**Kick-off: drum motor for small belt conveyors**

Our packaging, weighing and food conveyors are driven by a geared motor hung beside the frame. Customers find it hard to clean and always in the way. We want a drum motor: the belt's drive pulley, with its motor and gears sealed inside. We expect to build 4,000 a year.

**Fixed by the conveyor**
- Brackets stand 405 mm apart. Their slots are 13.5 mm wide and 12.5 mm deep along the shaft, take 17 mm shaft ends and hold them still.
- The belt path and guards suit an 81 mm pulley. Belts are up to 350 mm wide.
- The cable leaves through one shaft end. Its entry may stand out 20 mm at most beyond the bracket.
- Supply is 400 V three-phase, 50 Hz, at no more than 0.4 A when running.

**Performance**
- Belt speed 0.5 to 0.6 m/s, in either direction.
- Belt pull 180 N continuously and 300 N at the start.
- Total belt tension on the drum up to 2,000 N, centred.
- If the motor overheats, the conveyor's control circuit must be able to stop it.

**Surroundings**
- Daily washdown with jets and cleaning foam: IP66, and no rust on the outside.
- Rooms at 5 to 40 °C. Any lubricant must be food-grade.

**Service and mass**
- A fitter must be able to change lubricant and shaft seals without opening the motor or gears.
- No more than 6 kg without cable and lubricant, because on weighing conveyors it is dead load on the cells.

**Cost**
- Factory cost under €200. Keep tooling in proportion to the volume.

Processes and suppliers are open.

**Design reasoning**

**What the belt asks of the motor**

At the top of the speed band, 180 N × 0.6 m/s is 108 W at the belt. With gear losses I take a 120 W motor. A two-pole machine should run near 2,778 rpm loaded, so it gives 120 W / 291 rad/s = 0.41 Nm.

An 81 mm drum needs about 130 rpm, a ratio near 21. With 4% lost in the teeth, the shell gets 8.4 Nm, which is 8.4 / 0.0405 = 207 N of pull. I estimate the cold starting torque at 2.5 times this, so the torque path is sized for 21 Nm.

Four poles would halve the ratio but double the motor torque. In the same diameter that means a longer core with more steel, which the mass limit speaks against.

**A fixed beam inside a turning tube**

The shaft ends stand still, so everything between them must act as one beam: front shaft, gear housing, motor shield, stator, rear flange, rear shaft. The shell turns round it on two 6203 bearings. A separate tube round the stator would add a piece and put a wall between stator and oil. I clamp the bare stator between the castings with four M4 tie rods instead.

The belt puts 1,000 N on each bearing. From the middle of the bracket to the rear bearing is 31.25 mm, so the beam sees 31 Nm. The weakest shaft section is the keyed 17 mm peg: 31,250 Nmm / 389 mm³ = 80 N/mm², even with no help from the hub around it. At the start, the force in the rim's teeth can take about 21 Nm / 26 mm = 810 N off the front bearing. That adds 810 N × 31 mm = 25 Nm at the front keyway and brings it to about 140 N/mm², still below the 190 N/mm² at which soft 303 yields.

The front main bearing locates the drum both ways. The rear one slides 1 mm each way on its shaft, which covers heat growth and length tolerances.

**Reaching 21:1 on one axis**

A single stage inside a 60 mm rim would leave a pinion about 2.8 mm across, and off the motor's axis. Two planetary stages would fit, but with three planets each they need six planets on six pins. The cost aim decides for a countershaft, which needs four toothed pieces in all.

- First stage: 11 and 54 helical teeth, module 0.6.
- Second stage: 12 teeth inside a 52-tooth rim, module 1, straight so that the rim can be broached.

Both stages work at a 20 mm offset, so rotor and drum share an axis. The ratio is 54/11 × 52/12 = 21.27. The input wheel reaches 37.0 mm from the drum's axis and the shell's bore is at 39.0 mm, which leaves 2.0 mm.

Helical thrust on the rotor is 122 N × tan 12.8° = 28 N, and it reverses with direction. The front rotor bearing is therefore held between a shoulder and a circlip. A wave washer preloads the pair.

**The motor**

The stator is 72 mm outside, 36 mm in the bore and 64 mm long, with 12 slots. A ground rotor leaves a 0.25 mm air gap, which holds down the magnetising current. Cores are stamped and interlocked. The cage is pure aluminium cast through the rotor core, because a housing alloy conducts less well. A 130 °C switch on the end winding opens the conveyor's control circuit through two cores of the cable. The 0.25 l of food-grade ISO VG 68 oil wets gears and bearings and carries heat to the shell.

**Keeping jets out and oil in**

A lip seal alone would meet the jet directly. I put a stepped labyrinth in front of it, with 0.25 mm radial gaps. The lip runs on a hardened sleeve, so it cannot groove the soft stainless shaft. Seal and labyrinth all sit outside the main bearing and come out without opening the drum.

The cable passes through the hollow rear shaft. One rubber ring in its gland stops oil, a second stops water.

**Shell and ends**

The shell is 304 tube with a 1.5 mm wall, turned to 1.2 mm at the housings' seats. Even with all the tension at mid-length, 2,000 × 356 / 4 / 7,310 mm³ gives 24 N/mm². The press fit loads the seats more: 0.085 / 78.6 × 200,000 = 216 N/mm² at its tightest, about the yield of 304, so its grip must be reduced. The shell still weighs 375 mm² × 393 mm × 7.9 g/cm³ = 1.2 kg. A 2 mm wall would add (496 − 375) mm² × 373 mm × 7.9 g/cm³ = 0.36 kg and take the drum to 6.28 kg, past its limit.

The housings are pressed in with retaining adhesive, which also seals. At 21 Nm the front joint's roughly 2,000 mm² carries 0.27 N/mm², so no fixing screws break the washed surface.

**Making 4,000 a year**

- **Gear housing, shield and flange:** die-cast aluminium. Iron would be over twice as heavy, and milling from solid would cost too much cutting. Walls are near 4 mm, with draft, and with stock on the seats.
- **Housings, shafts, labyrinth rings and gland:** turned from bar or tube, with no tooling. Related seats are cut in one chucking.
- **Pinions and wheel:** 16MnCr5, hobbed, case-hardened, and ground on the seats. The hob needs run-out.
- **Geared rim:** 42CrMo4, broached and nitrided, with teeth open at both ends.
- **Slot insulation:** polyester film, die-cut and hot-formed.

Bearings, seals, O-rings, keys, circlips, screws, plugs and the thermal switch are bought, so their seats follow the catalogues.

**Order of assembly**

1. Press the keyed front shaft into the gear housing. Fit the countershaft's bearings, output pinion, spacer, wheel and circlip.
2. Put the rotor into the shield and turn it into mesh. Add the wound stator, then the rear flange with its shaft, feeding the leads through a window.
3. Tighten the tie rods with both pairs of flats in line in a jig. Join the cable and the earth.
4. Fit the front housing with its bearing and rim, then the shell, then the rear housing.
5. Fit the shafts' circlips, then sleeves, lip seals and labyrinths, from outside. Close the gland, fill with oil and plug.

**Check against the brief**

- **Brackets:** met in nominal size only. 405 mm between the shoulders of the flats, 430 mm over the shafts, flats 13.5 × 12.5 mm on 17 mm. The general tolerance lets the flats reach 13.7 mm, so they and the 405 mm need upper limits.
- **Pulley and belt:** met, 81 mm, and 393 mm long for 350 mm belts.
- **Cable entry:** met, 13.5 mm beyond the shaft end and bracket, against 20 mm.
- **Speed:** met. 0.554 m/s loaded, and 0.598 m/s even at 3,000 rpm. It runs both ways.
- **Pull:** 207 N by calculation against 180 N, but drag from oil and lip seals must still be taken off. Continuous heating at 40 °C and the 300 N start at 5 °C are to be tested.
- **Belt tension:** the shafts hold steady loads, at 80 N/mm² from the belt and about 140 N/mm² at the start. Fatigue at their 0.4 mm shoulder radii is still to be worked out. The castings carry the same moment and are to be tested.
- **Current:** estimated at 0.34 A, to be tested.
- **Overheating:** met, by the switch.
- **IP66:** to be tested.
- **Rust:** outer steel is stainless and the gland is nickel-plated. The 303 shafts and rings cut easily but resist cleaners less well than 304, so foam exposure is to be tested.
- **Lubricant and seals:** met. Two plugs serve the oil and the seals come out from outside; at the cable end the gland comes off first, and the cable is disconnected so that the rings pass over it. The labyrinth rings do not survive being pulled and are renewed too.
- **Mass:** not yet safe, 5.92 kg by calculation against 6 kg. All pieces with the oil come to 6.14 kg, of which the oil is 0.25 l × 0.88 kg/l = 0.22 kg. The shell and the solid stainless housings are the price of a plain, washable outside, and they leave only 0.08 kg in hand, the weight of 0.1 mm more shell wall. That wall needs an upper limit, or the housings must lose metal. The drum is to be weighed, and its thin shell tested for dents and for roundness under the belt.
- **Cost:** not costed, so €200 isn't shown; parts, labour and tooling must be summed before release. The countershaft, the die castings and the untooled turned parts serve it.

Other trade-offs remain. Starting current may reach 4.8 times rated when cold, which the conveyor's protection must allow. Belt tension tilts the output pinion, so its teeth are crowned by 0.015 mm, to be checked on the first article. The drum must lie level, and its gears are oiled best with the countershaft down. It coasts when switched off. Any repair deeper than the seals means pulling a housing.

design.py (build123d, millimetres) builds the pieces and their assembly, and ends with product, the parts list, where each made piece names the folder of its shop programs. Its other words: bodies: what moves as one, the first standing still; joins: how the copies of a body hold; joints: a tree, each at 0 in the pose drawn; couples: gears, screws, belts and cables; order: each copy with the way it comes from, and how far; show: about six seconds of the product at work; stands: false if it is held, hung or bolted down; mounted: what a wall, door or bench holds; beside: lies by the product; part_of: the larger machine; in_place: wound, tied or threaded where it sits; yearly: how many are made in a year; spec: the ratings, loads, sizes and flows of such a product; harnesses: wires and cables with their ends, holds and runs, cut to length; fills: oil, gas, sand, potting or vacuum in a vessel, not drawn; tolerances: datums, sizes and fits that matter, by piece. Part 1 of 2:

FILE: design.py
"""Stainless conveyor drum motor, 81 x 393: 120 W, 400 V, 2778 rpm, ratio 21.27, belt speed 0.554 m/s."""
from math import acos, atan, cos, degrees, pi, radians, sin, tan

from build123d import *


# Every piece lies along its own z. Front is the gear end, rear the cable end.
# ---- Shell and end housings; z runs inward from the end of the shell
SHELL_D, SHELL_L = 81, 393
SHELL_BORE, SEAT_D, SEAT_L = 78, 78.6, 10
SEAT_GRIP = 0.07  # pressed home with sealing adhesive
HUB_Z, HUB_D, HUB_FOOT_D = -3.5, 42, 44
DISH_Z, DISH_D = -1.3, 75
LIP_Z, LIP_D, LIP_R = -2, 77, 1.5
MAIN_BEARING, MAIN_Z, BOSS_D, ABUTMENT_D = (17, 40, 12), 12, 48, 35  # ISO 15 6203
MAIN_SEAT, MAIN_JOURNAL = MAIN_BEARING[1] - 0.02, MAIN_BEARING[0] - 0.012  # N7 for the ring that turns, g6 for the one that slides
HOUSING_CLIP_GROOVE, SLEEVE_CLIP_GROOVE, SLEEVE_CLIP_T = (42.5, 1.85), (16.2, 1.1), 1  # DIN 472 40 x 1.75, DIN 471 17 x 1
END_FLOAT = 1  # the front main bearing locates the drum; the rear one slides so far each way on its shaft
FRONT_COLLAR, REAR_MAIN_Z = MAIN_Z + MAIN_BEARING[2], MAIN_Z + END_FLOAT
FRONT_BOSS_Z, REAR_BOSS_Z, REAR_COLLAR = FRONT_COLLAR + 6, FRONT_COLLAR + END_FLOAT, FRONT_COLLAR + 2 * END_FLOAT
PLUG_CIRCLE, PLUG_TURN, PLUG_WELL = 60, 27, 13
PLUG_D, PLUG_L, PLUG_HEAD_D, PLUG_SOCKET = 8, 8, 12, 5  # M8 x 1, after DIN 908
PLUG_HEAD_H, PLUG_SOCKET_L = 4, 3
O_RING_BORE, O_RING_CORD, O_RING_SEAT_D, O_RING_SEAT_H = 8, 1, 10.2, 0.78

# ---- Labyrinth and lip seal; each piece is pressed up to a stop
RING_SEAT, MAZE_D, MAZE_STEP_D, MAZE_GAP = 35, 29, 25, 0.25
MAZE_FACE_Z, BEAD_D, BEAD_H = -4, 22, 0.9
MAZE_STEPS_Z, RING_Z, MAZE_CLEAR = (-1, 1.5), 2.5, END_FLOAT + 0.2
SLEEVE_D, SEAL_BORE, SEAL_W, SEAL_Z, SEAL_STOP_D = 20, 32, 7, 3, 29  # DIN 3760 seal 20 x 32 x 7
SLEEVE_NOSE_D, SLEEVE_NOSE_L = 18, 2.2  # ISO 6194 lead-in for the lip
SLEEVE_Z, SLEEVE_END = MAZE_STEPS_Z[1] - MAZE_CLEAR, MAIN_Z - SLEEVE_CLIP_T
OUTER_RING_GRIP, INNER_RING_GRIP, SLEEVE_GRIP = 0.04, 0.02, 0.03

# ---- Fixed shafts
SHAFT_D, SHAFT_Z, FLATS, FLAT_L = 17, -18.5, 13.5, 12.5
CENTRE_HOLE_D, CENTRE_HOLE_L = 3.2, 6
SHAFT_BAR, PEG_L, PEG_GRIP = 22.225, 22, 0.03  # bright bar, pegs pressed into the castings
SHAFT_KEY, SHAFT_KEY_SUNK, SHAFT_KEY_HUB = (5, 16), 3, 2.3  # DIN 6885 5 x 5 x 16
CABLE_BORE, CABLE_SLOT_W, CABLE_SLOT_L, CABLE_SLOT_GAP = 8.5, 7, 22, 70

# ---- Cable gland; z runs outward from the end of the shaft
CABLE_D, GLAND_BORE = 7.6, 8
COLLAR_D, COLLAR_H, COLLAR_FLATS = 18, 2.5, 16
NUT_Z, NUT_L, NUT_FLATS, NUT_D, DOME_H, DOME_D = 3.5, 10, 15, 17, 2.5, 11
GLAND_THREAD, GLAND_CORE, GLAND_NECK = 11, 10, 9.7  # M11 x 1
NIPPLE_IN, NIPPLE_OUT, NOSE_L, RELIEF_W, SHAFT_THREAD_L, NUT_THREAD_L = 9, 9, 1.5, 2, 9.5, 5.5
PACKING_L, PACKING_ROOM, WASHER_D, WASHER_T = 4, 3, 9.8, 0.5

# ---- The cable lies beside the drum in a hank of seven turns, held by two ties
HANK_CENTRE, HANK_R, HANK_TURN, HANK_PITCH, HANK_BAND = (140, 275), 88, 55, CABLE_D + 0.2, (1.1, 3.6)
HANK_D = 2 * HANK_PITCH + CABLE_D

# ---- Gears: 54/11 x 52/12, pinions shifted out and topped, wheel shifted in
OFFSET, SHIFT, TOPPING, BACKLASH = 20, 0.4, 0.1, 0.04
ROTOR_CROWN, PINION_CROWN = 0.005, 0.015  # both overhung pinions are hobbed with this much crown along their teeth; drawn straight
FAST_M, ROTOR_TEETH, WHEEL_TEETH = 0.6, 11, 54
HELIX = degrees(acos(FAST_M * (ROTOR_TEETH + WHEEL_TEETH) / (2 * OFFSET)))
SLOW_M, PINION_TEETH, RIM_TEETH = 1, 12, 52  # straight teeth, for the broach
RIM_BORE, RIM_D, RIM_L, RIM_FACE, RIM_BACKLASH = 51, 62, 34, 11, 0.08
RIM_FLANGE_D, RIM_FLANGE_T, RIM_CIRCLE, RIM_SCREWS, RIM_TAP_L = 75, 4, 69, 6, 7
REGISTER_D, REGISTER_H, REGISTER_PLAY = 57, 3, 0.04
PINION_Z, PINION_FACE = 32, 13
NEEDLE, PINION_BEARING = (10, 14, 10), (8, 19, 6)  # HK1010 and ISO 15 698
NEEDLE_SEAT = NEEDLE[1] - 0.03  # R6, in light metal
WHEEL_FACE, WHEEL_HUB_D, WHEEL_HUB_L, WHEEL_GRIP = 10, 14, 2, 0.02
WHEEL_KEY, WHEEL_KEY_SUNK, WHEEL_KEY_HUB = (2, 10), 1.2, 1  # DIN 6885 2 x 2 x 10
SPACER_D, SPACER_BORE = 11, 8.1
BORE_CLIP_GROOVE, SHAFT_CLIP_GROOVE = (20, 1.1), (7.6, 0.9)  # DIN 472 19 x 1, DIN 471 8 x 0.8

# ---- Die castings
WALL, STOCK, DRAFT, CAST_R = 4, 0.5, 1.5, 1.2
FRAME_D, TIE_CIRCLE, TIE_HOLE, TIE_L, TIE_IN, TIE_TAP_L, TIE_BOSS_D = 75, 67, 4.5, 145, 8, 10, 7.5
GEARBOX_Z, GEARBOX_HUB_L, SKIRT_L, SKIRT_D, LUG_D = 46, 34, 18, 64, 9.5
CAST_HUB_D, PINION_BOSS_D, NOSE_D, NEEDLE_BOSS_D = 32, 26, 30, 21
PINION_SEAT_Z = PEG_L + 3  # the thin ball bearing lies beyond the pressed peg
CUP_L, CUP_LIP, CUP_BOSS_D, SHIELD_HOLE = 34, 3, 32, 20
LIP_RELIEF = (72.4, 0.7)  # undercut for the stator's sharp edge
FRONT_SEAT_Z, REAR_SEAT_Z, FLANGE_HUB_L = 23, 20, 20
SHIELD_CLIP_GROOVE, SHIELD_CLIP_ROOM = (27.2, 1.3), 3  # DIN 472 26 x 1.2, which takes the thrust of the helical teeth
WAVE_H, WAVE_PRESS = 1.4, 0.3  # the wave washer is 2.5 high when free
WINDOW_R, WINDOW_W, WINDOW_ARC, RIB_H, RIB_R = 23, 8, 36, 7, 27
EARTH_R, EARTH_TURN, EARTH_BOSS_D, EARTH_BOSS_H = 22, 45, 9, 8
LOCK_WASHER, LUG_T = (4.3, 8, 0.5), 0.8  # DIN 6798 A 4.3, pressed flat under the ring lug

# ---- Two-pole cage motor
STATOR_D, STATOR_BORE, STACK_L, AIR_GAP, NOTCH_W = 72, 36, 64, 0.25, 4.5
SLOTS, TOOTH_W, SLOT_TOP, SLOT_BOTTOM, SLOT_MOUTH = 12, 3.6, 19.2, 28, 2
LINER_T, LINER_OUT, WEDGE_T, WEDGE_H, WEDGE_R = 0.25, 3, 0.25, 3.5, 0.5
COIL_BORE, COIL_D, COIL_L, WRAP_T, WRAP_L = 39.5, 56, 25, 0.3, 27
SWITCH_SIZE, SWITCH_TURN, LEAD_R = (7, 3.5, 15), 206, 23.5
BARS, SKEW, BAR_HEAD, BAR_FOOT = 15, 30, (15.2, 1.9), (10, 0.8)  # centre and radius of each end of a bar
END_RING_D, END_RING_BORE, END_RING_H = 34.6, 17, 12
ROTOR_BEARING = (10, 26, 8)  # ISO 15 6000
ROTOR_FACE, NECK_D, NECK_L, ROTOR_COLLAR_D, CORE_SEAT_D, CORE_GRIP, ROTOR_TAIL_D = 11, 5.6, 2, 14, 12.5, 0.03, 12
JOURNAL_D, PINION_SEAT_D = ROTOR_BEARING[0] + 0.005, PINION_BEARING[0] + 0.005  # k5, as the inner rings turn

# ---- Stations along the axis, from the front end of the shell
SHIELD_Z = GEARBOX_Z + GEARBOX_HUB_L + SKIRT_L
STATOR_Z = SHIELD_Z + CUP_L
FLANGE_Z = STATOR_Z + STACK_L
FLANGE_END = FLANGE_Z + CUP_L + FLANGE_HUB_L
NEEDLE_Z = GEARBOX_Z + 0.5 + NEEDLE[2] / 2
PINION_BEARING_Z = GEARBOX_Z + PINION_SEAT_Z
SPACER_Z = PINION_BEARING_Z + PINION_BEARING[2]
WHEEL_Z = GEARBOX_Z + GEARBOX_HUB_L + 1.5
WHEEL_END, ROTOR_Z = WHEEL_Z + WHEEL_FACE, WHEEL_Z - (ROTOR_FACE - WHEEL_FACE) / 2
PINION_END = WHEEL_END + 2
WHEEL_KEY_Z = WHEEL_END - 1.5 - WHEEL_KEY[1] / 2
FRONT_BEARING_Z = STATOR_Z - FRONT_SEAT_Z - ROTOR_BEARING[2]
REAR_BEARING_Z = FLANGE_Z + REAR_SEAT_Z
REAR_SHOULDER = SHELL_L - FLANGE_END  # on the rear shaft
CABLE_SLOT_Z = REAR_SHOULDER - CABLE_SLOT_GAP - CABLE_SLOT_L / 2
PACKING_Z = SHAFT_Z + NIPPLE_IN + WASHER_T + PACKING_ROOM  # floor of the seat in the rear shaft
CORE_TURN = 40
ON_Z = (Align.CENTER, Align.CENTER, Align.MIN)
UNDER_Z = (Align.CENTER, Align.CENTER, Align.MAX)


def section(points):
    """Half section of a round piece from (diameter, z) or (diameter, z, corner radius)."""
    with BuildSketch(Plane.XZ) as half:
        Polygon(*[(d / 2, z) for d, z, *_ in points], align=None)
        for d, z, *radius in points:
            if radius:
                fillet(half.vertices().sort_by_distance((d / 2, z, 0))[0], radius[0])
    return half.sketch.face()


def turned(points):
    with BuildPart() as piece:
        revolve(section(points), Axis.Z)
    return piece.part


def tube(bore, d, length):
    return turned([(bore, 0), (d, 0), (d, length), (bore, length)])


def polar(r, angle):
    return r * cos(radians(angle)), r * sin(radians(angle))


def drafted(height, angle=DRAFT):
    """What a diameter loses over a drafted height."""
    return 2 * height * tan(radians(angle))


# ---------------------------------------------------------------- gear teeth
def pitch_d(module, teeth, helix=0):
    return module * teeth / cos(radians(helix))


def tip_d(module, teeth, shift, helix=0):
    return pitch_d(module, teeth, helix) + 2 * module * (1 + shift - TOPPING * (teeth < 17))


def flanks(module, teeth, shift, helix=0, backlash=BACKLASH, between=None):
    """Rising and falling 20 degree involute flank of each tooth, as points; the first tooth is on +x."""
    pitch_r, tip = pitch_d(module, teeth, helix) / 2, tip_d(module, teeth, shift, helix) / 2
    root, tip = between or (pitch_r + module * (shift - 1.25), tip)
    pressure = atan(tan(radians(20)) / cos(radians(helix)))
    base = pitch_r * cos(pressure)
    at_base = (pi / 2 + 2 * shift * tan(radians(20))) / teeth - backlash / (2 * pitch_r) + tan(pressure) - pressure
    radii = [root + (tip - root) * i / 5 for i in range(6)]
    roll = [acos(min(1, base / r)) for r in radii]
    half = [(r, degrees(at_base - tan(a) + a)) for r, a in zip(radii, roll)]
    return [flank for k in range(teeth) for flank in ([polar(r, 360 * k / teeth - a) for r, a in half],
                                                      [polar(r, 360 * k / teeth + a) for r, a in half[::-1]])]


def gear_face(sides):
    with BuildSketch() as outline:
        with BuildLine():
            for flank, following in zip(sides, sides[1:] + sides[:1]):
                Spline(*flank)
                RadiusArc(flank[-1], following[0], -Vector(flank[-1]).length)
        make_face()
    return outline.sketch.face()


def helical(teeth, shift, helix, width):
    """First-stage teeth from z = 0, with a tooth on +x at half their width."""
    twist = degrees(2 * width * tan(radians(helix)) / pitch_d(FAST_M, teeth, helix))
    face = gear_face(flanks(FAST_M, teeth, shift, helix)).rotate(Axis.Z, -twist / 2)
    return Solid.extrude_linear_with_rotation(face, (0, 0, 0), (0, 0, width), twist)


RIM_SPACES = flanks(SLOW_M, RIM_TEETH, SHIFT, backlash=-RIM_BACKLASH,
                    between=(RIM_BORE / 2, tip_d(SLOW_M, RIM_TEETH, SHIFT) / 2 + SLOW_M / 4))


# ---------------------------------------------------------------- the drum
SHELL_SEAT = [(SEAT_D + 0.8, 0), (SEAT_D, 0.8), (SEAT_D, SEAT_L + 1), (SHELL_BORE, SEAT_L + 2)]
HOUSING_FACE = [(HUB_D, HUB_Z), (HUB_FOOT_D, DISH_Z, 0.4), (DISH_D, DISH_Z), (LIP_D, LIP_Z)]
SEAL_SEATS = [(RING_SEAT + 0.4, HUB_Z), (RING_SEAT, HUB_Z + 0.5), (RING_SEAT, RING_Z), (SEAL_BORE + 0.8, RING_Z), (SEAL_BORE, RING_Z + 1.2),
              (SEAL_BORE, SEAL_Z + SEAL_W), (SEAL_STOP_D, SEAL_Z + SEAL_W)]
MAZE_OUTER_BORE = [(MAZE_D, HUB_Z), (MAZE_D, MAZE_STEPS_Z[0]), (MAZE_STEP_D, MAZE_STEPS_Z[0]),
                   (MAZE_STEP_D, MAZE_STEPS_Z[1]), (SLEEVE_D + 1, MAZE_STEPS_Z[1]), (SLEEVE_D + 1, RING_Z)]
RIM_OUTSIDE = [(RIM_D - 1, RIM_L), (RIM_D, RIM_L - 0.5), (RIM_D, RIM_FLANGE_T, 0.4), (RIM_FLANGE_D, RIM_FLANGE_T), (RIM_FLANGE_D, 0)]
RIM_INSIDE = [(REGISTER_D + 1, 0), (REGISTER_D, 0.5), (REGISTER_D, RIM_L - RIM_FACE), (RIM_BORE, RIM_L - RIM_FACE), (RIM_BORE, RIM_L)]


def make_shell():
    with BuildPart() as shell:
        revolve(section([*SHELL_SEAT, *[(d, SHELL_L - z) for d, z in SHELL_SEAT[::-1]], (SHELL_D, SHELL_L), (SHELL_D, 0)]), Axis.Z)
        chamfer(shell.edges().filter_by(GeomType.CIRCLE).group_by(SortBy.RADIUS)[-1], 0.2)
    return shell.part


def housing_back(boss, register):
    """Spigot and bearing boss of an end housing; the front one has a register for the geared rim."""
    spigot, pilot, top = SEAT_D + SEAT_GRIP, REGISTER_D - REGISTER_PLAY, SEAT_L + REGISTER_H
    step = [(pilot, SEAT_L), (pilot, top - 0.5), (pilot - 1, top), (BOSS_D, top, 1)] if register else [(BOSS_D, SEAT_L, 1)]
    return [(SHELL_D, 0), (spigot, 0), (spigot, SEAT_L - 1), (spigot - 0.8, SEAT_L), *step, (BOSS_D, boss - 0.5), (BOSS_D - 1, boss)]


def bearing_seat(boss, shoulder):
    """The bore of an end housing from inside; its shoulder is relieved, and touches the outer ring only."""
    return [(MAIN_SEAT + 1, boss), (MAIN_SEAT, boss - 1), (MAIN_SEAT, shoulder), (ABUTMENT_D, shoulder), (ABUTMENT_D - 1, shoulder - 0.5), (SEAL_STOP_D, shoulder - 0.5)]


def housing_blank(boss, shoulder, register):
    return turned([*HOUSING_FACE, (SHELL_D, LIP_Z, LIP_R), *housing_back(boss, register), *bearing_seat(boss, shoulder), *SEAL_SEATS[::-1]])


def make_front_housing():
    with BuildPart() as housing:
        add(housing_blank(FRONT_BOSS_Z, MAIN_Z, True))
        with Locations((0, 0, FRONT_COLLAR)):
            Cylinder(HOUSING_CLIP_GROOVE[0] / 2, HOUSING_CLIP_GROOVE[1], align=ON_Z, mode=Mode.SUBTRACT)
        with Locations((0, 0, SEAT_L)), PolarLocations(RIM_CIRCLE / 2, RIM_SCREWS):
            Cylinder(3 / 2, RIM_TAP_L, align=UNDER_Z, mode=Mode.SUBTRACT)  # M3
            Cylinder(2.5 / 2, RIM_TAP_L + 1.5, align=UNDER_Z, mode=Mode.SUBTRACT)
    return housing.part


def make_rear_housing():
    with BuildPart() as housing:
        add(housing_blank(REAR_BOSS_Z, REAR_MAIN_Z, False))
        with Locations((0, 0, DISH_Z)), PolarLocations(PLUG_CIRCLE / 2, 2):  # oil ports
            Cylinder(PLUG_WELL / 2, PLUG_HEAD_H, align=ON_Z, mode=Mode.SUBTRACT)
            Cylinder(O_RING_SEAT_D / 2, PLUG_HEAD_H + O_RING_SEAT_H, align=ON_Z, mode=Mode.SUBTRACT)
            Cylinder(PLUG_D / 2, SEAT_L - DISH_Z, align=ON_Z, mode=Mode.SUBTRACT)
    return housing.part


def make_geared_rim():
    with BuildPart() as rim:
        revolve(section(RIM_OUTSIDE + RIM_INSIDE), Axis.Z)
        extrude(gear_face(RIM_SPACES), RIM_L, dir=(0, 0, 1), mode=Mode.SUBTRACT)
        with PolarLocations(RIM_CIRCLE / 2, RIM_SCREWS):
            Cylinder(3.4 / 2, RIM_FLANGE_T, align=ON_Z, mode=Mode.SUBTRACT)
    return rim.part


def make_outer_labyrinth():
    d = RING_SEAT + OUTER_RING_GRIP
    return turned([*MAZE_OUTER_BORE, (d - 0.8, RING_Z), (d, RING_Z - 0.8), (d, HUB_Z + 0.2), (d - 0.4, HUB_Z)])


# ---------------------------------------------------------------- what stands still
MAZE_RIM_D, MAZE_BORE = MAZE_D - 2 * MAZE_GAP, MAIN_JOURNAL - INNER_RING_GRIP
MAZE_INNER_BACK = [(MAZE_RIM_D, MAZE_STEPS_Z[0] - MAZE_CLEAR), (MAZE_STEP_D - 2 * MAZE_GAP, MAZE_STEPS_Z[0] - MAZE_CLEAR),
                   (MAZE_STEP_D - 2 * MAZE_GAP, MAZE_STEPS_Z[1] - MAZE_CLEAR), (MAZE_BORE + 0.4, MAZE_STEPS_Z[1] - MAZE_CLEAR)]
SLEEVE_BORE = MAIN_JOURNAL - SLEEVE_GRIP
SHAFT_NOSE = [(MAIN_JOURNAL - 0.8, SHAFT_Z), (MAIN_JOURNAL, SHAFT_Z + 0.4)]
NIPPLE_INNER = [(GLAND_NECK, -NIPPLE_IN), (GLAND_NECK, NOSE_L - NIPPLE_IN - 0.65), (GLAND_THREAD, NOSE_L - NIPPLE_IN),
                (GLAND_THREAD, -RELIEF_W), (GLAND_NECK, -RELIEF_W), (GLAND_NECK, 0), (COLLAR_D - 0.6, 0), (COLLAR_D, 0.3)]
NIPPLE_OUTER = [(COLLAR_D, COLLAR_H - 0.3), (COLLAR_D - 0.6, COLLAR_H), (GLAND_NECK, COLLAR_H), (GLAND_NECK, COLLAR_H + RELIEF_W),
                (GLAND_THREAD, COLLAR_H + RELIEF_W), (GLAND_THREAD, NIPPLE_OUT - NOSE_L), (GLAND_NECK, NIPPLE_OUT - NOSE_L + 0.65), (GLAND_NECK, NIPPLE_OUT)]
NUT_OUTSIDE = [(NUT_FLATS, 0), (NUT_D, 0.6), (NUT_D, NUT_L - DOME_H - 0.6), (NUT_FLATS - 0.2, NUT_L - DOME_H), (DOME_D, NUT_L, 1)]
NUT_SEAT = NIPPLE_OUT + PACKING_ROOM + WASHER_T - NUT_Z


def make_inner_labyrinth():
    with BuildPart() as ring:
        with BuildSketch(Plane.XZ):
            with BuildLine():
                bead = SagittaArc((BEAD_D / 2, MAZE_FACE_Z), (MAZE_RIM_D / 2, MAZE_FACE_Z), -BEAD_H)
                Polyline(bead @ 1, *[(d / 2, z) for d, z in MAZE_INNER_BACK], (MAZE_BORE / 2, MAZE_INNER_BACK[-1][1] - 0.5),
                         (MAZE_BORE / 2, MAZE_FACE_Z + 0.4), (MAZE_BORE / 2 + 0.4, MAZE_FACE_Z), bead @ 0)
            make_face()
        revolve(axis=Axis.Z)
    return ring.part


def make_sleeve():
    return turned([(SLEEVE_BORE, SLEEVE_Z), (SLEEVE_NOSE_D, SLEEVE_Z), (SLEEVE_D, SLEEVE_Z + SLEEVE_NOSE_L), (SLEEVE_D, SLEEVE_END),
                   (SLEEVE_BORE + 0.6, SLEEVE_END), (SLEEVE_BORE, SLEEVE_END - 0.5)])


def shaft_peg(shoulder):
    d = SHAFT_D + PEG_GRIP
    return [(SHAFT_BAR, shoulder), (d, shoulder, 0.4), (d, shoulder + PEG_L - 1.5), (d - 1, shoulder + PEG_L)]


def shaft_blank(collar, shoulder):
    """A fixed shaft: flats for the bracket, bearing seat up to the collar, keyed peg from the shoulder on."""
    with BuildPart() as shaft:
        revolve(section([(0, SHAFT_Z), *SHAFT_NOSE, (MAIN_JOURNAL, collar, 0.4), (SHAFT_BAR, collar), *shaft_peg(shoulder), (0, shoulder + PEG_L)]), Axis.Z)
        with Locations((0, 0, MAIN_Z - SLEEVE_CLIP_GROOVE[1])):
            add(tube(SLEEVE_CLIP_GROOVE[0], SHAFT_BAR, SLEEVE_CLIP_GROOVE[1]), mode=Mode.SUBTRACT)
        with Locations((0, 0, SHAFT_Z)), GridLocations(0, FLATS + SHAFT_D, 1, 2):
            Box(SHAFT_D, SHAFT_D, FLAT_L, align=ON_Z, mode=Mode.SUBTRACT)
        with BuildSketch(Plane.YZ.offset(SHAFT_KEY_SUNK - SHAFT_D / 2)), Locations((0, shoulder + PEG_L / 2)):
            SlotOverall(SHAFT_KEY[1], SHAFT_KEY[0], rotation=90)
        extrude(amount=-SHAFT_D, mode=Mode.SUBTRACT)
    return shaft.part


def make_front_shaft():
    with BuildPart() as shaft:
        add(shaft_blank(FRONT_COLLAR, GEARBOX_Z))
        with Locations((0, 0, SHAFT_Z)):
            Cylinder(CENTRE_HOLE_D / 2, CENTRE_HOLE_L, align=ON_Z, mode=Mode.SUBTRACT)
    return shaft.part


def make_rear_shaft():
    with BuildPart() as shaft:
        add(shaft_blank(REAR_COLLAR, REAR_SHOULDER))
        with Locations((0, 0, SHAFT_Z)):
            Cylinder(GLAND_THREAD / 2, SHAFT_THREAD_L, align=ON_Z, mode=Mode.SUBTRACT)
            Cylinder(GLAND_CORE / 2, PACKING_Z - SHAFT_Z, align=ON_Z, mode=Mode.SUBTRACT)
            Cylinder(CABLE_BORE / 2, CABLE_SLOT_Z + CABLE_SLOT_L / 2 - SHAFT_Z, align=ON_Z, mode=Mode.SUBTRACT)
        with BuildSketch(Plane.YZ), Locations((0, CABLE_SLOT_Z)):
            SlotOverall(CABLE_SLOT_L, CABLE_SLOT_W, rotation=90)
        extrude(amount=-SHAFT_BAR, mode=Mode.SUBTRACT)
    return shaft.part


def make_nipple():
    with BuildPart() as nipple:
        revolve(section([(GLAND_BORE, -NIPPLE_IN), *NIPPLE_INNER, *NIPPLE_OUTER, (GLAND_BORE, NIPPLE_OUT)]), Axis.Z)
        Box(2 * COLLAR_D, COLLAR_FLATS, 2 * (NIPPLE_IN + NIPPLE_OUT), mode=Mode.INTERSECT)
    return nipple.part


def make_gland_washer():
    return tube(GLAND_BORE, WASHER_D, WASHER_T)


def make_gland_nut():
    with BuildPart() as nut:
        revolve(section([*NUT_OUTSIDE, (GLAND_BORE, NUT_L), (GLAND_BORE, NUT_SEAT), (GLAND_CORE, NUT_SEAT),
                         (GLAND_CORE, NUT_THREAD_L), (GLAND_THREAD, NUT_THREAD_L), (GLAND_THREAD, 0)]), Axis.Z)
        with BuildSketch():
            RegularPolygon(NUT_FLATS / 2, 6, major_radius=False)
        extrude(amount=NUT_L, mode=Mode.INTERSECT)
    return nut.part


# ---------------------------------------------------------------- die castings, as cast and as machined
def cored(d, start, end):
    """A drafted core pin from start to end, for a bore that is machined to d."""
    mouth = d - STOCK
    return turned([(0, start), (mouth, start), (mouth - drafted(abs(end - start)), end), (0, end)])


def hub_keyway(length):
    with BuildPart() as keyway:
        Box(SHAFT_D / 2 + SHAFT_KEY_HUB, SHAFT_KEY[0], length, align=(Align.MAX, Align.CENTER, Align.MIN))
    return keyway.part


def cast_gear_housing():
    plate, end = GEARBOX_HUB_L - WALL, GEARBOX_HUB_L + SKIRT_L + STOCK

    def parted(d, top=end):
        """A round that is widest at the parting, behind the plate."""
        crown = [(d - drafted(top - GEARBOX_HUB_L), top)] if top > GEARBOX_HUB_L else []
        return turned([(0, plate), (d - drafted(WALL, 3), plate), (d, GEARBOX_HUB_L), *crown, (0, top)])

    with BuildPart() as casting:
        add(parted(SKIRT_D, GEARBOX_HUB_L))
        with BuildSketch(Plane.XY.offset(GEARBOX_HUB_L)):  # the skirt is open where the input wheel runs
            SlotArc(Edge.make_circle((SKIRT_D - WALL - STOCK) / 2, start_angle=45, end_angle=315), WALL + STOCK)
        extrude(amount=SKIRT_L + STOCK, taper=DRAFT)
        with PolarLocations(TIE_CIRCLE / 2, 4, 45):
            add(parted(LUG_D))
        add(parted(FRAME_D), mode=Mode.INTERSECT)
        with Locations((OFFSET, 0)):
            add(parted(NOSE_D, GEARBOX_HUB_L))
        with BuildSketch(Plane.XY.offset(plate)):  # ribs
            with PolarLocations(RIB_R / 2 + 4, 3, 90, 270):
                SlotOverall(RIB_R - 8, WALL)
        extrude(amount=-RIB_H, taper=2 * DRAFT)
        revolve(section([(0, plate), (CAST_HUB_D + 2 * CAST_R, plate), (CAST_HUB_D, plate - CAST_R),
                         (CAST_HUB_D - drafted(plate), -STOCK), (0, -STOCK)]), Axis.Z)
        with Locations((OFFSET, 0)):
            add(turned([(0, plate), (PINION_BOSS_D + 2 * CAST_R, plate), (PINION_BOSS_D, plate - CAST_R), (PINION_BOSS_D - 0.4, PINION_SEAT_Z - 2),
                        (NEEDLE_BOSS_D + 0.8, PINION_SEAT_Z - 5), (NEEDLE_BOSS_D - 0.3, -STOCK), (0, -STOCK)]))
            add(cored(NEEDLE[1], -STOCK, PINION_SEAT_Z + STOCK), mode=Mode.SUBTRACT)
            add(cored(PINION_BEARING[1], GEARBOX_HUB_L, PINION_SEAT_Z + STOCK), mode=Mode.SUBTRACT)
        add([cored(SHAFT_D, end, GEARBOX_HUB_L / 2) for end in (-STOCK, GEARBOX_HUB_L)], mode=Mode.SUBTRACT)
    return casting.part


def make_gear_housing():
    end, clip = GEARBOX_HUB_L + SKIRT_L, SPACER_Z - GEARBOX_Z
    with BuildPart() as housing:
        add(cast_gear_housing())
        Cylinder(FRAME_D, end, align=ON_Z, mode=Mode.INTERSECT)  # both ends are faced
        revolve(section([(0, 0), (SHAFT_D + 1, 0), (SHAFT_D, 0.5), (SHAFT_D, GEARBOX_HUB_L), (0, GEARBOX_HUB_L)]), Axis.Z, mode=Mode.SUBTRACT)
        add(hub_keyway(GEARBOX_HUB_L), mode=Mode.SUBTRACT)
        with Locations((OFFSET, 0)):
            add(turned([(0, 0), (NEEDLE[1] + 1, 0), (NEEDLE_SEAT, 0.5), (NEEDLE_SEAT, PINION_SEAT_Z), (PINION_BEARING[1], PINION_SEAT_Z),
                        (PINION_BEARING[1], GEARBOX_HUB_L), (0, GEARBOX_HUB_L)]), mode=Mode.SUBTRACT)
        with Locations((OFFSET, 0, clip)):
            Cylinder(BORE_CLIP_GROOVE[0] / 2, BORE_CLIP_GROOVE[1], align=ON_Z, mode=Mode.SUBTRACT)
        with Locations((0, 0, end)):
            Cylinder(REGISTER_D / 2, REGISTER_H + 0.5, align=UNDER_Z, mode=Mode.SUBTRACT)
            Cone(REGISTER_D / 2 - 0.5, REGISTER_D / 2 + 0.5, 1, align=UNDER_Z, mode=Mode.SUBTRACT)
            with PolarLocations(TIE_CIRCLE / 2, 4, 45):
                Cylinder(4 / 2, TIE_TAP_L, align=UNDER_Z, mode=Mode.SUBTRACT)  # M4
                Cylinder(3.3 / 2, TIE_TAP_L + 3, align=UNDER_Z, mode=Mode.SUBTRACT)
    return housing.part


def cast_cup(seat_z):
    """A cup over one end winding, with four screw bosses and a bearing boss; z = 0 is the stator's face."""
    floor, mouth = CUP_L - WALL, -CUP_LIP - STOCK
    with BuildPart() as cup:
        revolve(section([(0, -STOCK), (STATOR_D - 2 * STOCK - 0.3, -STOCK), (STATOR_D - 2 * STOCK, mouth), (FRAME_D, mouth),
                         (FRAME_D - drafted(CUP_L - mouth, 1), CUP_L), (0, CUP_L)]), Axis.Z)
        with BuildPart(mode=Mode.SUBTRACT) as room:
            bore, less = FRAME_D - 2 * WALL + 2 * STOCK, drafted(floor + STOCK, 2)
            with Locations(Location((0, 0, -STOCK), 45)):
                Cone(bore / 2, (bore - less) / 2, floor + STOCK, align=ON_Z)
                with PolarLocations(TIE_CIRCLE / 2, 4):
                    Cone(TIE_BOSS_D / 2, (TIE_BOSS_D + less) / 2, floor + STOCK, align=ON_Z, mode=Mode.SUBTRACT)
            fillet(room.edges().filter_by(lambda e: e.bounding_box().size.Z > 1), 3)
            fillet(room.edges().group_by(Axis.Z)[-1], CAST_R)
        revolve(section([(0, seat_z - STOCK), (CUP_BOSS_D, seat_z - STOCK, 1), (CUP_BOSS_D + drafted(floor - seat_z, 3), floor, CAST_R),
                         (CUP_BOSS_D + 5, floor), (CUP_BOSS_D + 5, CUP_L), (0, CUP_L)]), Axis.Z)
    return cup.part


def cup_bore(seat_z, depth, hole):
    """What the lathe takes from a cup's open side: lip, stator register, bearing seat and the hole behind it."""
    seat = ROTOR_BEARING[1]
    return ([(STATOR_D + REGISTER_PLAY + 0.8, -CUP_LIP), (STATOR_D + REGISTER_PLAY, 0.4 - CUP_LIP), (STATOR_D + REGISTER_PLAY, 0), (2 * WINDOW_R, 0)],
            [(seat + 1, seat_z - STOCK), (seat, seat_z), (seat, seat_z + depth), (hole, seat_z + depth)])


SHIELD_BOSS_Z = FRONT_SEAT_Z - SHIELD_CLIP_ROOM
SHIELD_BORE = cup_bore(SHIELD_BOSS_Z, SHIELD_CLIP_ROOM + ROTOR_BEARING[2], SHIELD_HOLE)
FLANGE_BORE = cup_bore(REAR_SEAT_Z, ROTOR_BEARING[2] + WAVE_H, SHAFT_D)
SHIELD_REGISTER = [(REGISTER_D - REGISTER_PLAY - 1, CUP_L + REGISTER_H), (REGISTER_D - REGISTER_PLAY, CUP_L + REGISTER_H - 0.5),
                   (REGISTER_D - REGISTER_PLAY, CUP_L), (FRAME_D, CUP_L)]


def machined_cup(casting, bore, end):
    with BuildPart() as cup:
        add(casting)
        revolve(section([(0, -CUP_L), (2 * FRAME_D, -CUP_L), (2 * FRAME_D, -CUP_LIP), *bore[0], *bore[1], *end, (0, end[-1][1])]), Axis.Z, mode=Mode.SUBTRACT)
        Cylinder(LIP_RELIEF[0] / 2, LIP_RELIEF[1], align=UNDER_Z, mode=Mode.SUBTRACT)
        with PolarLocations(TIE_CIRCLE / 2, 4, 45):
            Cylinder(TIE_HOLE / 2, CUP_L + 1, align=ON_Z, mode=Mode.SUBTRACT)
    return cup.part


def cast_motor_shield():
    ring, top = REGISTER_D - 2 * WALL + 2 * STOCK, CUP_L + REGISTER_H + STOCK
    shoulder = FRONT_SEAT_Z + ROTOR_BEARING[2] - STOCK
    with BuildPart() as casting:
        add(cast_cup(SHIELD_BOSS_Z))
        revolve(section([(ring - 1, CUP_L), (FRAME_D - drafted(CUP_L + CUP_LIP + STOCK, 1), CUP_L), (FRAME_D - 1.2, CUP_L + STOCK),
                         (REGISTER_D + 1.2, CUP_L + STOCK), (REGISTER_D + 0.8, top), (ring, top)]), Axis.Z)
        with Locations((0, 0, CUP_L)), PolarLocations(WINDOW_R - 2.2, 4):  # oil holes
            Cone(2.4, 2.8, WALL, align=UNDER_Z, mode=Mode.SUBTRACT)
        add([cored(ROTOR_BEARING[1], SHIELD_BOSS_Z - STOCK, shoulder), cored(SHIELD_HOLE, shoulder, CUP_L)], mode=Mode.SUBTRACT)
    return casting.part


def make_motor_shield():
    top = CUP_L + REGISTER_H
    with BuildPart() as shield:
        add(machined_cup(cast_motor_shield(), SHIELD_BORE, [(SHIELD_HOLE, CUP_L)]))
        revolve(section([(0, top + 1), (0, top), *SHIELD_REGISTER, (FRAME_D, top + 1)]), Axis.Z, mode=Mode.SUBTRACT)
        with Locations((0, 0, FRONT_SEAT_Z)):
            Cylinder(SHIELD_CLIP_GROOVE[0] / 2, SHIELD_CLIP_GROOVE[1], align=UNDER_Z, mode=Mode.SUBTRACT)
    return shield.part


def cast_rear_flange():
    top, shoulder = CUP_L + FLANGE_HUB_L + STOCK, REAR_SEAT_Z + ROTOR_BEARING[2] + WAVE_H - STOCK
    with BuildPart() as casting:
        add(cast_cup(REAR_SEAT_Z))
        with BuildSketch(Plane.XY.offset(CUP_L)), PolarLocations(0, 4):  # windows for oil and leads
            SlotArc(Edge.make_circle(WINDOW_R, start_angle=-WINDOW_ARC / 2, end_angle=WINDOW_ARC / 2), WINDOW_W)
        extrude(amount=-WALL, taper=5, mode=Mode.SUBTRACT)
        with BuildSketch(Plane.XY.offset(CUP_L)):  # ribs
            with PolarLocations(RIB_R / 2 + 4, 4, 45):
                SlotOverall(RIB_R - 8, WALL)
        extrude(amount=RIB_H, taper=2 * DRAFT)
        revolve(section([(0, CUP_L), (CAST_HUB_D + 2 * CAST_R, CUP_L), (CAST_HUB_D, CUP_L + CAST_R),
                         (CAST_HUB_D - drafted(FLANGE_HUB_L), top), (0, top)]), Axis.Z)
        with Locations((*polar(EARTH_R, EARTH_TURN), CUP_L)):
            Cone(EARTH_BOSS_D / 2 + 0.4, EARTH_BOSS_D / 2, EARTH_BOSS_H, align=ON_Z)
        add([cored(ROTOR_BEARING[1], REAR_SEAT_Z - STOCK, shoulder), *[cored(SHAFT_D, end, CUP_L + RIB_H) for end in (shoulder, top)]], mode=Mode.SUBTRACT)
    return casting.part


def make_rear_flange():
    end = CUP_L + FLANGE_HUB_L
    with BuildPart() as flange:
        add(machined_cup(cast_rear_flange(), FLANGE_BORE, [(SHAFT_D, end - 0.5), (SHAFT_D + 1, end), (FRAME_D, end), (FRAME_D, end + 1)]))
        add(hub_keyway(end), mode=Mode.SUBTRACT)
        with Locations((*polar(EARTH_R, EARTH_TURN), CUP_L + EARTH_BOSS_H)):
            Cylinder(4 / 2, EARTH_BOSS_H + WALL, align=UNDER_Z, mode=Mode.SUBTRACT)  # M4
    return flange.part


# ---------------------------------------------------------------- motor
SLOT_SLOPE = pi / SLOTS
SLOT_CENTRE = (SLOT_BOTTOM + TOOTH_W / 2) / (1 + sin(SLOT_SLOPE))
SLOT_R = SLOT_BOTTOM - SLOT_CENTRE


def slot_half_width(x, inset):
    return x * tan(SLOT_SLOPE) - (TOOTH_W / 2 + inset) / cos(SLOT_SLOPE)


def slot_face(inset=0, top=SLOT_TOP, corner=0):
    """A pear-shaped slot on +x, between teeth of even width."""
    r, half = SLOT_R - inset, slot_half_width(top, inset)
    x, y = SLOT_CENTRE - r * sin(SLOT_SLOPE), r * cos(SLOT_SLOPE)
    with BuildSketch() as slot:
        with BuildLine():
            Polyline((x, y), (top, half), (top, -half), (x, -y))
            ThreePointArc((x, -y), (SLOT_CENTRE + r, 0), (x, y))
        make_face()
        if corner:
            fillet(slot.vertices().group_by(Axis.X)[0], corner)
    return slot.sketch


def make_stator_core(d=STATOR_D, bore=STATOR_BORE):
    with BuildPart() as core:
        with BuildSketch():
            Circle(d / 2)
            Circle(bore / 2, mode=Mode.SUBTRACT)
            slot = slot_face()
            with PolarLocations(0, SLOTS):
                add(slot, mode=Mode.SUBTRACT)
            with PolarLocations(SLOT_TOP - 1, SLOTS):
                Rectangle(4, SLOT_MOUTH, mode=Mode.SUBTRACT)
            with PolarLocations(TIE_CIRCLE / 2 + NOTCH_W / 2, 4, 45):  # the tie rods lie in these notches
                SlotOverall(2 * NOTCH_W, NOTCH_W, mode=Mode.SUBTRACT)
        extrude(amount=STACK_L)
    return core.part


def make_slot_liner():
    with BuildPart() as liner:
        with BuildSketch():
            add(slot_face())
            add(slot_face(LINER_T), mode=Mode.SUBTRACT)
        extrude(amount=STACK_L + 2 * LINER_OUT)
    return liner.part


def wedge_face():
    """A U that caps the slot; its legs lap the liner on the inside."""
    with BuildSketch() as cap:
        add(slot_face(LINER_T, corner=WEDGE_R + WEDGE_T))
        add(slot_face(LINER_T + WEDGE_T, SLOT_TOP + WEDGE_T, WEDGE_R), mode=Mode.SUBTRACT)
        Rectangle(2 * (SLOT_TOP + WEDGE_H), STATOR_D, mode=Mode.INTERSECT)
    return cap.sketch


def make_slot_wedge():
    with BuildPart() as wedge:
        extrude(wedge_face(), STACK_L + 2 * LINER_OUT, dir=(0, 0, 1))
    return wedge.part


def make_coil_wrap():
    """Insulating tape round an end winding, between it and the cup's screw bosses."""
    return tube(COIL_D, COIL_D + 2 * WRAP_T, WRAP_L)


def make_thermal_switch():
    with BuildPart() as switch:
        with BuildSketch():
            RectangleRounded(*SWITCH_SIZE[:2], 1.2)
        extrude(amount=SWITCH_SIZE[2])
    return switch.part


SWITCH_PLACE = Rot(0, 0, SWITCH_TURN) * Pos(LEAD_R, 0, STACK_L + COIL_L + SWITCH_SIZE[1] / 2) * Rot(90, 0, 0) * Pos(0, 0, -SWITCH_SIZE[2] / 2)


def make_winding():
    with BuildSketch() as coil_side:
        add(slot_face(LINER_T, corner=WEDGE_R + WEDGE_T))
        add(wedge_face(), mode=Mode.SUBTRACT)
    with BuildPart() as winding:
        with BuildSketch(Plane.XY.offset(-LINER_OUT)), PolarLocations(0, SLOTS):
            add(coil_side.sketch)
        extrude(amount=STACK_L + 2 * LINER_OUT)
        for face, out in ((0, -1), (STACK_L, 1)):  # end windings
            revolve(section([(COIL_BORE, face + out * LINER_OUT), (COIL_D, face + out * LINER_OUT),
                             (COIL_D, face + out * COIL_L, 2), (COIL_BORE, face + out * COIL_L, 2)]), Axis.Z)
    return winding.part


def rotor_bars():
    """Pear-shaped, between teeth of even width."""
    flank = degrees(acos((BAR_FOOT[1] - BAR_HEAD[1]) / (BAR_HEAD[0] - BAR_FOOT[0])))
    with BuildSketch() as bar:
        with BuildLine():
            head = CenterArc((BAR_HEAD[0], 0), BAR_HEAD[1], -flank, 2 * flank)
            foot = CenterArc((BAR_FOOT[0], 0), BAR_FOOT[1], flank, 360 - 2 * flank)
            Line(head @ 1, foot @ 0)
            Line(foot @ 1, head @ 0)
        make_face()
    skewed = Solid.extrude_linear_with_rotation(bar.sketch.face(), (0, 0, 0), (0, 0, STACK_L), SKEW)
    return [skewed.rotate(Axis.Z, 360 * k / BARS) for k in range(BARS)]


def make_rotor_core(d=STATOR_BORE - 2 * AIR_GAP, bore=CORE_SEAT_D):
    with BuildPart() as core:
        add(tube(bore, d, STACK_L))
        add(rotor_bars(), mode=Mode.SUBTRACT)
    return core.part


def end_ring(face, out):
    top, less = face + out * END_RING_H, drafted(END_RING_H, 5)
    return turned([(END_RING_BORE, face), (END_RING_D, face), (END_RING_D - less, top, 1), (END_RING_BORE + less, top, 1)])


def make_rotor_cage():
    with BuildPart() as cage:
        add(rotor_bars())
        add([end_ring(0, -1), end_ring(STACK_L, 1)])
    return cage.part


# ---------------------------------------------------------------- gear shafts; z is the station along the axis
ROTOR_END = REAR_BEARING_Z + ROTOR_BEARING[2] + 0.5
ROTOR_FRONT = [(NECK_D, ROTOR_Z + ROTOR_FACE), (NECK_D, ROTOR_Z + ROTOR_FACE + NECK_L), (JOURNAL_D - 1, FRONT_BEARING_Z - 1.5),
               (JOURNAL_D, FRONT_BEARING_Z - 0.5), (JOURNAL_D, STATOR_Z - FRONT_SEAT_Z), (ROTOR_COLLAR_D, STATOR_Z - FRONT_SEAT_Z)]
ROTOR_REAR = [(ROTOR_COLLAR_D, STATOR_Z), (CORE_SEAT_D + CORE_GRIP, STATOR_Z), (CORE_SEAT_D + CORE_GRIP, FLANGE_Z), (ROTOR_TAIL_D, FLANGE_Z + 1),
              (ROTOR_TAIL_D, REAR_BEARING_Z), (JOURNAL_D, REAR_BEARING_Z), (JOURNAL_D, ROTOR_END - 0.5), (JOURNAL_D - 1, ROTOR_END)]
PINION_SHANK = [(NEEDLE[0], PINION_Z + PINION_FACE), (NEEDLE[0], PINION_BEARING_Z - 0.3), (NEEDLE[0] - 0.3, PINION_BEARING_Z),
                (PINION_SEAT_D, PINION_BEARING_Z), (PINION_SEAT_D, PINION_END - 0.4), (PINION_SEAT_D - 0.8, PINION_END)]
WHEEL_HUB = [(WHEEL_HUB_D, -WHEEL_HUB_L), (WHEEL_HUB_D, 0, 0.8)]
WHEEL_BORE, SPACER_L = PINION_SEAT_D - WHEEL_GRIP, WHEEL_Z - WHEEL_HUB_L - SPACER_Z


def make_rotor_shaft():
    with BuildPart() as shaft:
        revolve(section([(0, ROTOR_Z + ROTOR_FACE), *ROTOR_FRONT, *ROTOR_REAR, (0, ROTOR_END)]), Axis.Z)
        with Locations((0, 0, ROTOR_Z)):
            add(helical(ROTOR_TEETH, SHIFT, HELIX, ROTOR_FACE))
    return shaft.part


def make_input_wheel():
    with BuildPart() as wheel:
        add(helical(WHEEL_TEETH, -SHIFT, -HELIX, WHEEL_FACE).rotate(Axis.Z, 180 / WHEEL_TEETH))
        revolve(section([(0, -WHEEL_HUB_L), *WHEEL_HUB, (WHEEL_HUB_D + 2, 0), (WHEEL_HUB_D + 2, 1), (0, 1)]), Axis.Z)
        revolve(section([(0, -WHEEL_HUB_L), (WHEEL_BORE + 0.6, -WHEEL_HUB_L), (WHEEL_BORE, 0.3 - WHEEL_HUB_L),
                         (WHEEL_BORE, WHEEL_FACE), (0, WHEEL_FACE)]), Axis.Z, mode=Mode.SUBTRACT)
        Box(PINION_BEARING[0] / 2 + WHEEL_KEY_HUB, WHEEL_KEY[0], 2 * WHEEL_FACE, align=(Align.MIN, Align.CENTER, Align.CENTER), mode=Mode.SUBTRACT)
    return wheel.part


def make_output_pinion():
    with BuildPart() as pinion:
        revolve(section([(0, PINION_Z + PINION_FACE), *PINION_SHANK, (0, PINION_END)]), Axis.Z)
        extrude(Pos(0, 0, PINION_Z) * gear_face(flanks(SLOW_M, PINION_TEETH, SHIFT)), PINION_FACE, dir=(0, 0, 1))
        with Locations((0, 0, WHEEL_END)):
            add(tube(SHAFT_CLIP_GROOVE[0], NEEDLE[0], SHAFT_CLIP_GROOVE[1]), mode=Mode.SUBTRACT)
        with BuildSketch(Plane.YZ.offset(PINION_BEARING[0] / 2 - WHEEL_KEY_SUNK)), Locations((0, WHEEL_KEY_Z)):
            SlotOverall(WHEEL_KEY[1], WHEEL_KEY[0], rotation=90)
        extrude(amount=2 * WHEEL_KEY_SUNK, mode=Mode.SUBTRACT)
    return pinion.part


def make_spacer():
    return tube(SPACER_BORE, SPACER_D, SPACER_L)


# ---------------------------------------------------------------- bought parts
def make_bearing(bore, d, width):
    """Inner ring with its race, and outer ring with the balls' path."""
    split, ball = bore + 0.32 * (d - bore), 0.13 * (d - bore)
    with BuildPart() as inner:
        add(tube(bore, split, width))
        chamfer(inner.edges().filter_by(GeomType.CIRCLE).group_by(SortBy.RADIUS)[0], 0.3)
        with Locations((0, 0, width / 2)):
            Torus((bore + d) / 4, ball + 0.03, mode=Mode.SUBTRACT)
    with BuildPart() as outer:
        add(tube(split + 0.6, d, width))
        chamfer(outer.edges().filter_by(GeomType.CIRCLE).group_by(SortBy.RADIUS)[-1], 0.3)
        with Locations((0, 0, width / 2)):
            Torus((bore + d) / 4, ball)
    return inner.part, outer.part


def make_needle_bearing(needle=1.5, count=18, wall=0.5):
    """Drawn cup, and needles in their cage, about their middle."""
    bore, d, width = NEEDLE
    middle, room = (bore + needle) / 2, width - 2 * wall
    with BuildPart() as cup:
        Cylinder(d / 2, width)
        fillet(cup.edges().filter_by(GeomType.CIRCLE), 0.8 * wall)
        Cylinder(d / 2 - wall, room, mode=Mode.SUBTRACT)
        Cylinder(bore / 2 + 0.2 * needle, width, mode=Mode.SUBTRACT)
    with BuildPart() as needles:
        Cylinder(middle + 0.25 * needle, room - 0.2)
        Cylinder(middle - 0.2 * needle, room, mode=Mode.SUBTRACT)
        with PolarLocations(middle, count):
            Cylinder(needle / 2 - 0.01, room - 0.4 * needle - 0.6)
    return cup.part, needles.part


def make_lip_seal():
    """Dust lip at z = 0, sprung lip toward the oil."""
    d, bore, w = SEAL_BORE, SLEEVE_D, SEAL_W
    return turned([(d - 1, 0), (d, 0.7), (d, w - 0.7), (d - 1, w), (d - 4, w), (d - 4, 2), (bore + 4.2, 2), (bore + 3.6, 3), (bore + 5.4, 4.2),
                   (bore + 5, 6.2), (bore + 3.2, 6.6), (bore, 5), (bore + 2.9, 1.6), (bore, 0.7), (bore, 0.3), (bore + 3, 0)])

def make_screw(d, length, head_d, head_h, socket, depth=None):
    with BuildPart() as screw:
        revolve(section([(0, -length), (0.8 * d, -length), (d, 0.1 * d - length), (d, 0), (head_d, 0),
                         (head_d, head_h - 0.1 * d), (head_d - 0.2 * d, head_h), (0, head_h)]), Axis.Z)
        with BuildSketch(Plane.XY.offset(head_h)):
            RegularPolygon(socket / 2, 6, major_radius=False)
        extrude(amount=-(depth or 0.55 * d), mode=Mode.SUBTRACT)
    return screw.part


def make_tie_rod():
    with BuildPart() as rod:
        Cylinder(4 / 2, TIE_L, align=UNDER_Z)
    return rod.part


def make_tie_nut():
    with BuildPart() as nut:
        with BuildSketch():
            RegularPolygon(7 / 2, 6, major_radius=False, rotation=30)
            Circle(4 / 2, mode=Mode.SUBTRACT)
        extrude(amount=3.2)
    return nut.part


def make_oil_plug():
    with BuildPart() as plug:
        add(make_screw(PLUG_D, PLUG_L, PLUG_HEAD_D, PLUG_HEAD_H, PLUG_SOCKET, PLUG_SOCKET_L))
        with Locations((0, 0, -1.5)):
            add(tube(PLUG_D - 1, PLUG_HEAD_D, 1.5), mode=Mode.SUBTRACT)
    return plug.part


def make_o_ring():
    with BuildPart() as ring:
        Torus((O_RING_BORE + O_RING_CORD) / 2, O_RING_CORD / 2)
    return ring.part


def make_key(width, length, edge):
    with BuildPart() as key:
        with BuildSketch():
            SlotOverall(length, width)
        extrude(amount=width)
        chamfer(key.edges().filter_by(Plane.XY), edge)
    return key.part


def make_circlip(groove, width, thickness, lug, gap):
    """Width and lug stand outward from the groove's floor, or inward if negative."""
    with BuildPart() as clip:
        with BuildSketch():
            Circle(groove / 2 + max(width, 0))
            Circle(groove / 2 + min(width, 0), mode=Mode.SUBTRACT)
            with BuildSketch(mode=Mode.PRIVATE) as lugs:
                Circle(groove / 2 + max(lug, 0))
                Circle(groove / 2 + min(lug, 0), mode=Mode.SUBTRACT)
                Rectangle(gap + 2 * abs(lug), groove, align=(Align.CENTER, Align.MAX), mode=Mode.INTERSECT)
            add(lugs.sketch)
            Rectangle(gap, groove, align=(Align.CENTER, Align.MAX), mode=Mode.SUBTRACT)
            with Locations(*[polar(groove / 2 + lug / 2, 270 + side * degrees((gap + abs(lug)) / (groove + lug))) for side in (-1, 1)]):
                Circle(abs(lug) / 5, mode=Mode.SUBTRACT)
        extrude(amount=thickness)
    return clip.part


def make_wave_washer(bore=21.4, d=25.6, t=0.3):
    wave = (WAVE_H + WAVE_PRESS - t) / 2
    rims = [Edge.make_spline([(*polar(size / 2, a), wave + wave * cos(radians(3 * a))) for a in range(0, 360, 10)], periodic=True) for size in (bore, d)]
    with BuildPart() as washer:
        extrude(Face.make_surface_from_curves(*rims), amount=t, dir=(0, 0, 1))
    return washer.part


def make_lock_washer(teeth=11):
    with BuildPart() as washer:
        add(tube(*LOCK_WASHER))
        with PolarLocations(LOCK_WASHER[1] / 2, teeth):
            Box(2, 0.4, 2, mode=Mode.SUBTRACT)
    return washer.part


def make_cable_tie():
    thickness, width = HANK_BAND
    with BuildPart() as tie:
        Cylinder(HANK_D / 2 + thickness, width)
        with Locations((-HANK_D / 2, 0)):
            Box(4.5, 6, width + 2.4, align=(Align.MAX, Align.CENTER, Align.CENTER))
        Cylinder(HANK_D / 2, 2 * width, mode=Mode.SUBTRACT)
    return tie.part


# ---------------------------------------------------------------- places
AXIS = Pos(0, 0, SHELL_D / 2) * Rot(-90, 0, 0)
CORE = AXIS * Rot(0, 0, CORE_TURN)
FAR_END = Pos(0, 0, SHELL_L) * Rot(180, 0, 0)
ENDS = [CORE, CORE * FAR_END]
PORTS = AXIS * Rot(0, 0, PLUG_TURN) * FAR_END
SIDE = CORE * Pos(OFFSET, 0, 0)
GLAND = CORE * Pos(0, 0, SHELL_L - SHAFT_Z)
EARTH = CORE * Pos(*polar(EARTH_R, EARTH_TURN), FLANGE_Z + CUP_L + EARTH_BOSS_H)
HANK_PLACE = Pos(*HANK_CENTRE, HANK_D / 2 + HANK_BAND[0]) * Rot(0, 0, HANK_TURN)


def up(z):
    return Pos(0, 0, z)


if __name__ == "__main__":
    main_inner, main_outer = make_bearing(*MAIN_BEARING)
    rotor_inner, rotor_outer = make_bearing(*ROTOR_BEARING)
    pinion_inner, pinion_outer = make_bearing(*PINION_BEARING)
    needle_cup, needles = make_needle_bearing()
    outer_labyrinth, inner_labyrinth, lip_seal, sleeve = make_outer_labyrinth(), make_inner_labyrinth(), make_lip_seal(), make_sleeve()
    liner, wedge, plug, o_ring, shaft_key = make_slot_liner(), make_slot_wedge(), make_oil_plug(), make_o_ring(), make_key(*SHAFT_KEY, 0.3)
    rim_screw, tie_rod, tie_nut = make_screw(3, 10, 5.5, 3, 2.5), make_tie_rod(), make_tie_nut()
    packing, cable_tie = tube(CABLE_D, GLAND_CORE, PACKING_L), make_cable_tie()
    sleeve_clip, coil_wrap, gland_washer = make_circlip(SLEEVE_CLIP_GROOVE[0], 2.3, SLEEVE_CLIP_T, 3.8, 3.3), make_coil_wrap(), make_gland_washer()
    main_places = [ENDS[0] * up(MAIN_Z), ENDS[1] * up(REAR_MAIN_Z)]
    rotor_places = [CORE * up(FRONT_BEARING_Z), CORE * up(REAR_BEARING_Z)]
    plug_places = [PORTS * p * up(DISH_Z + PLUG_HEAD_H) for p in PolarLocations(PLUG_CIRCLE / 2, 2)]
    slot_places = [CORE * up(STATOR_Z - LINER_OUT) * p for p in PolarLocations(0, SLOTS)]
    tie_places = [CORE * p for p in PolarLocations(TIE_CIRCLE / 2, 4, 45)]
    key_place = Rot(0, 0, 180) * Pos(SHAFT_D / 2 - SHAFT_KEY_SUNK, 0, PEG_L / 2) * Rot(0, 90, 0)
    squeeze = (PACKING_L - PACKING_ROOM) / 2
    assembly = Compound(children=[
        AXIS * make_shell(),  # Shell-1
        CORE * make_front_housing(),  # Front housing-1
        PORTS * make_rear_housing(),  # Rear housing-1
        *[p * Rot(180, 0, 0) * plug for p in plug_places],  # Oil plug
        *[p * up(O_RING_SEAT_H / 2) * o_ring for p in plug_places],  # Plug O-ring
        CORE * up(SEAT_L) * make_geared_rim(),  # Geared rim-1
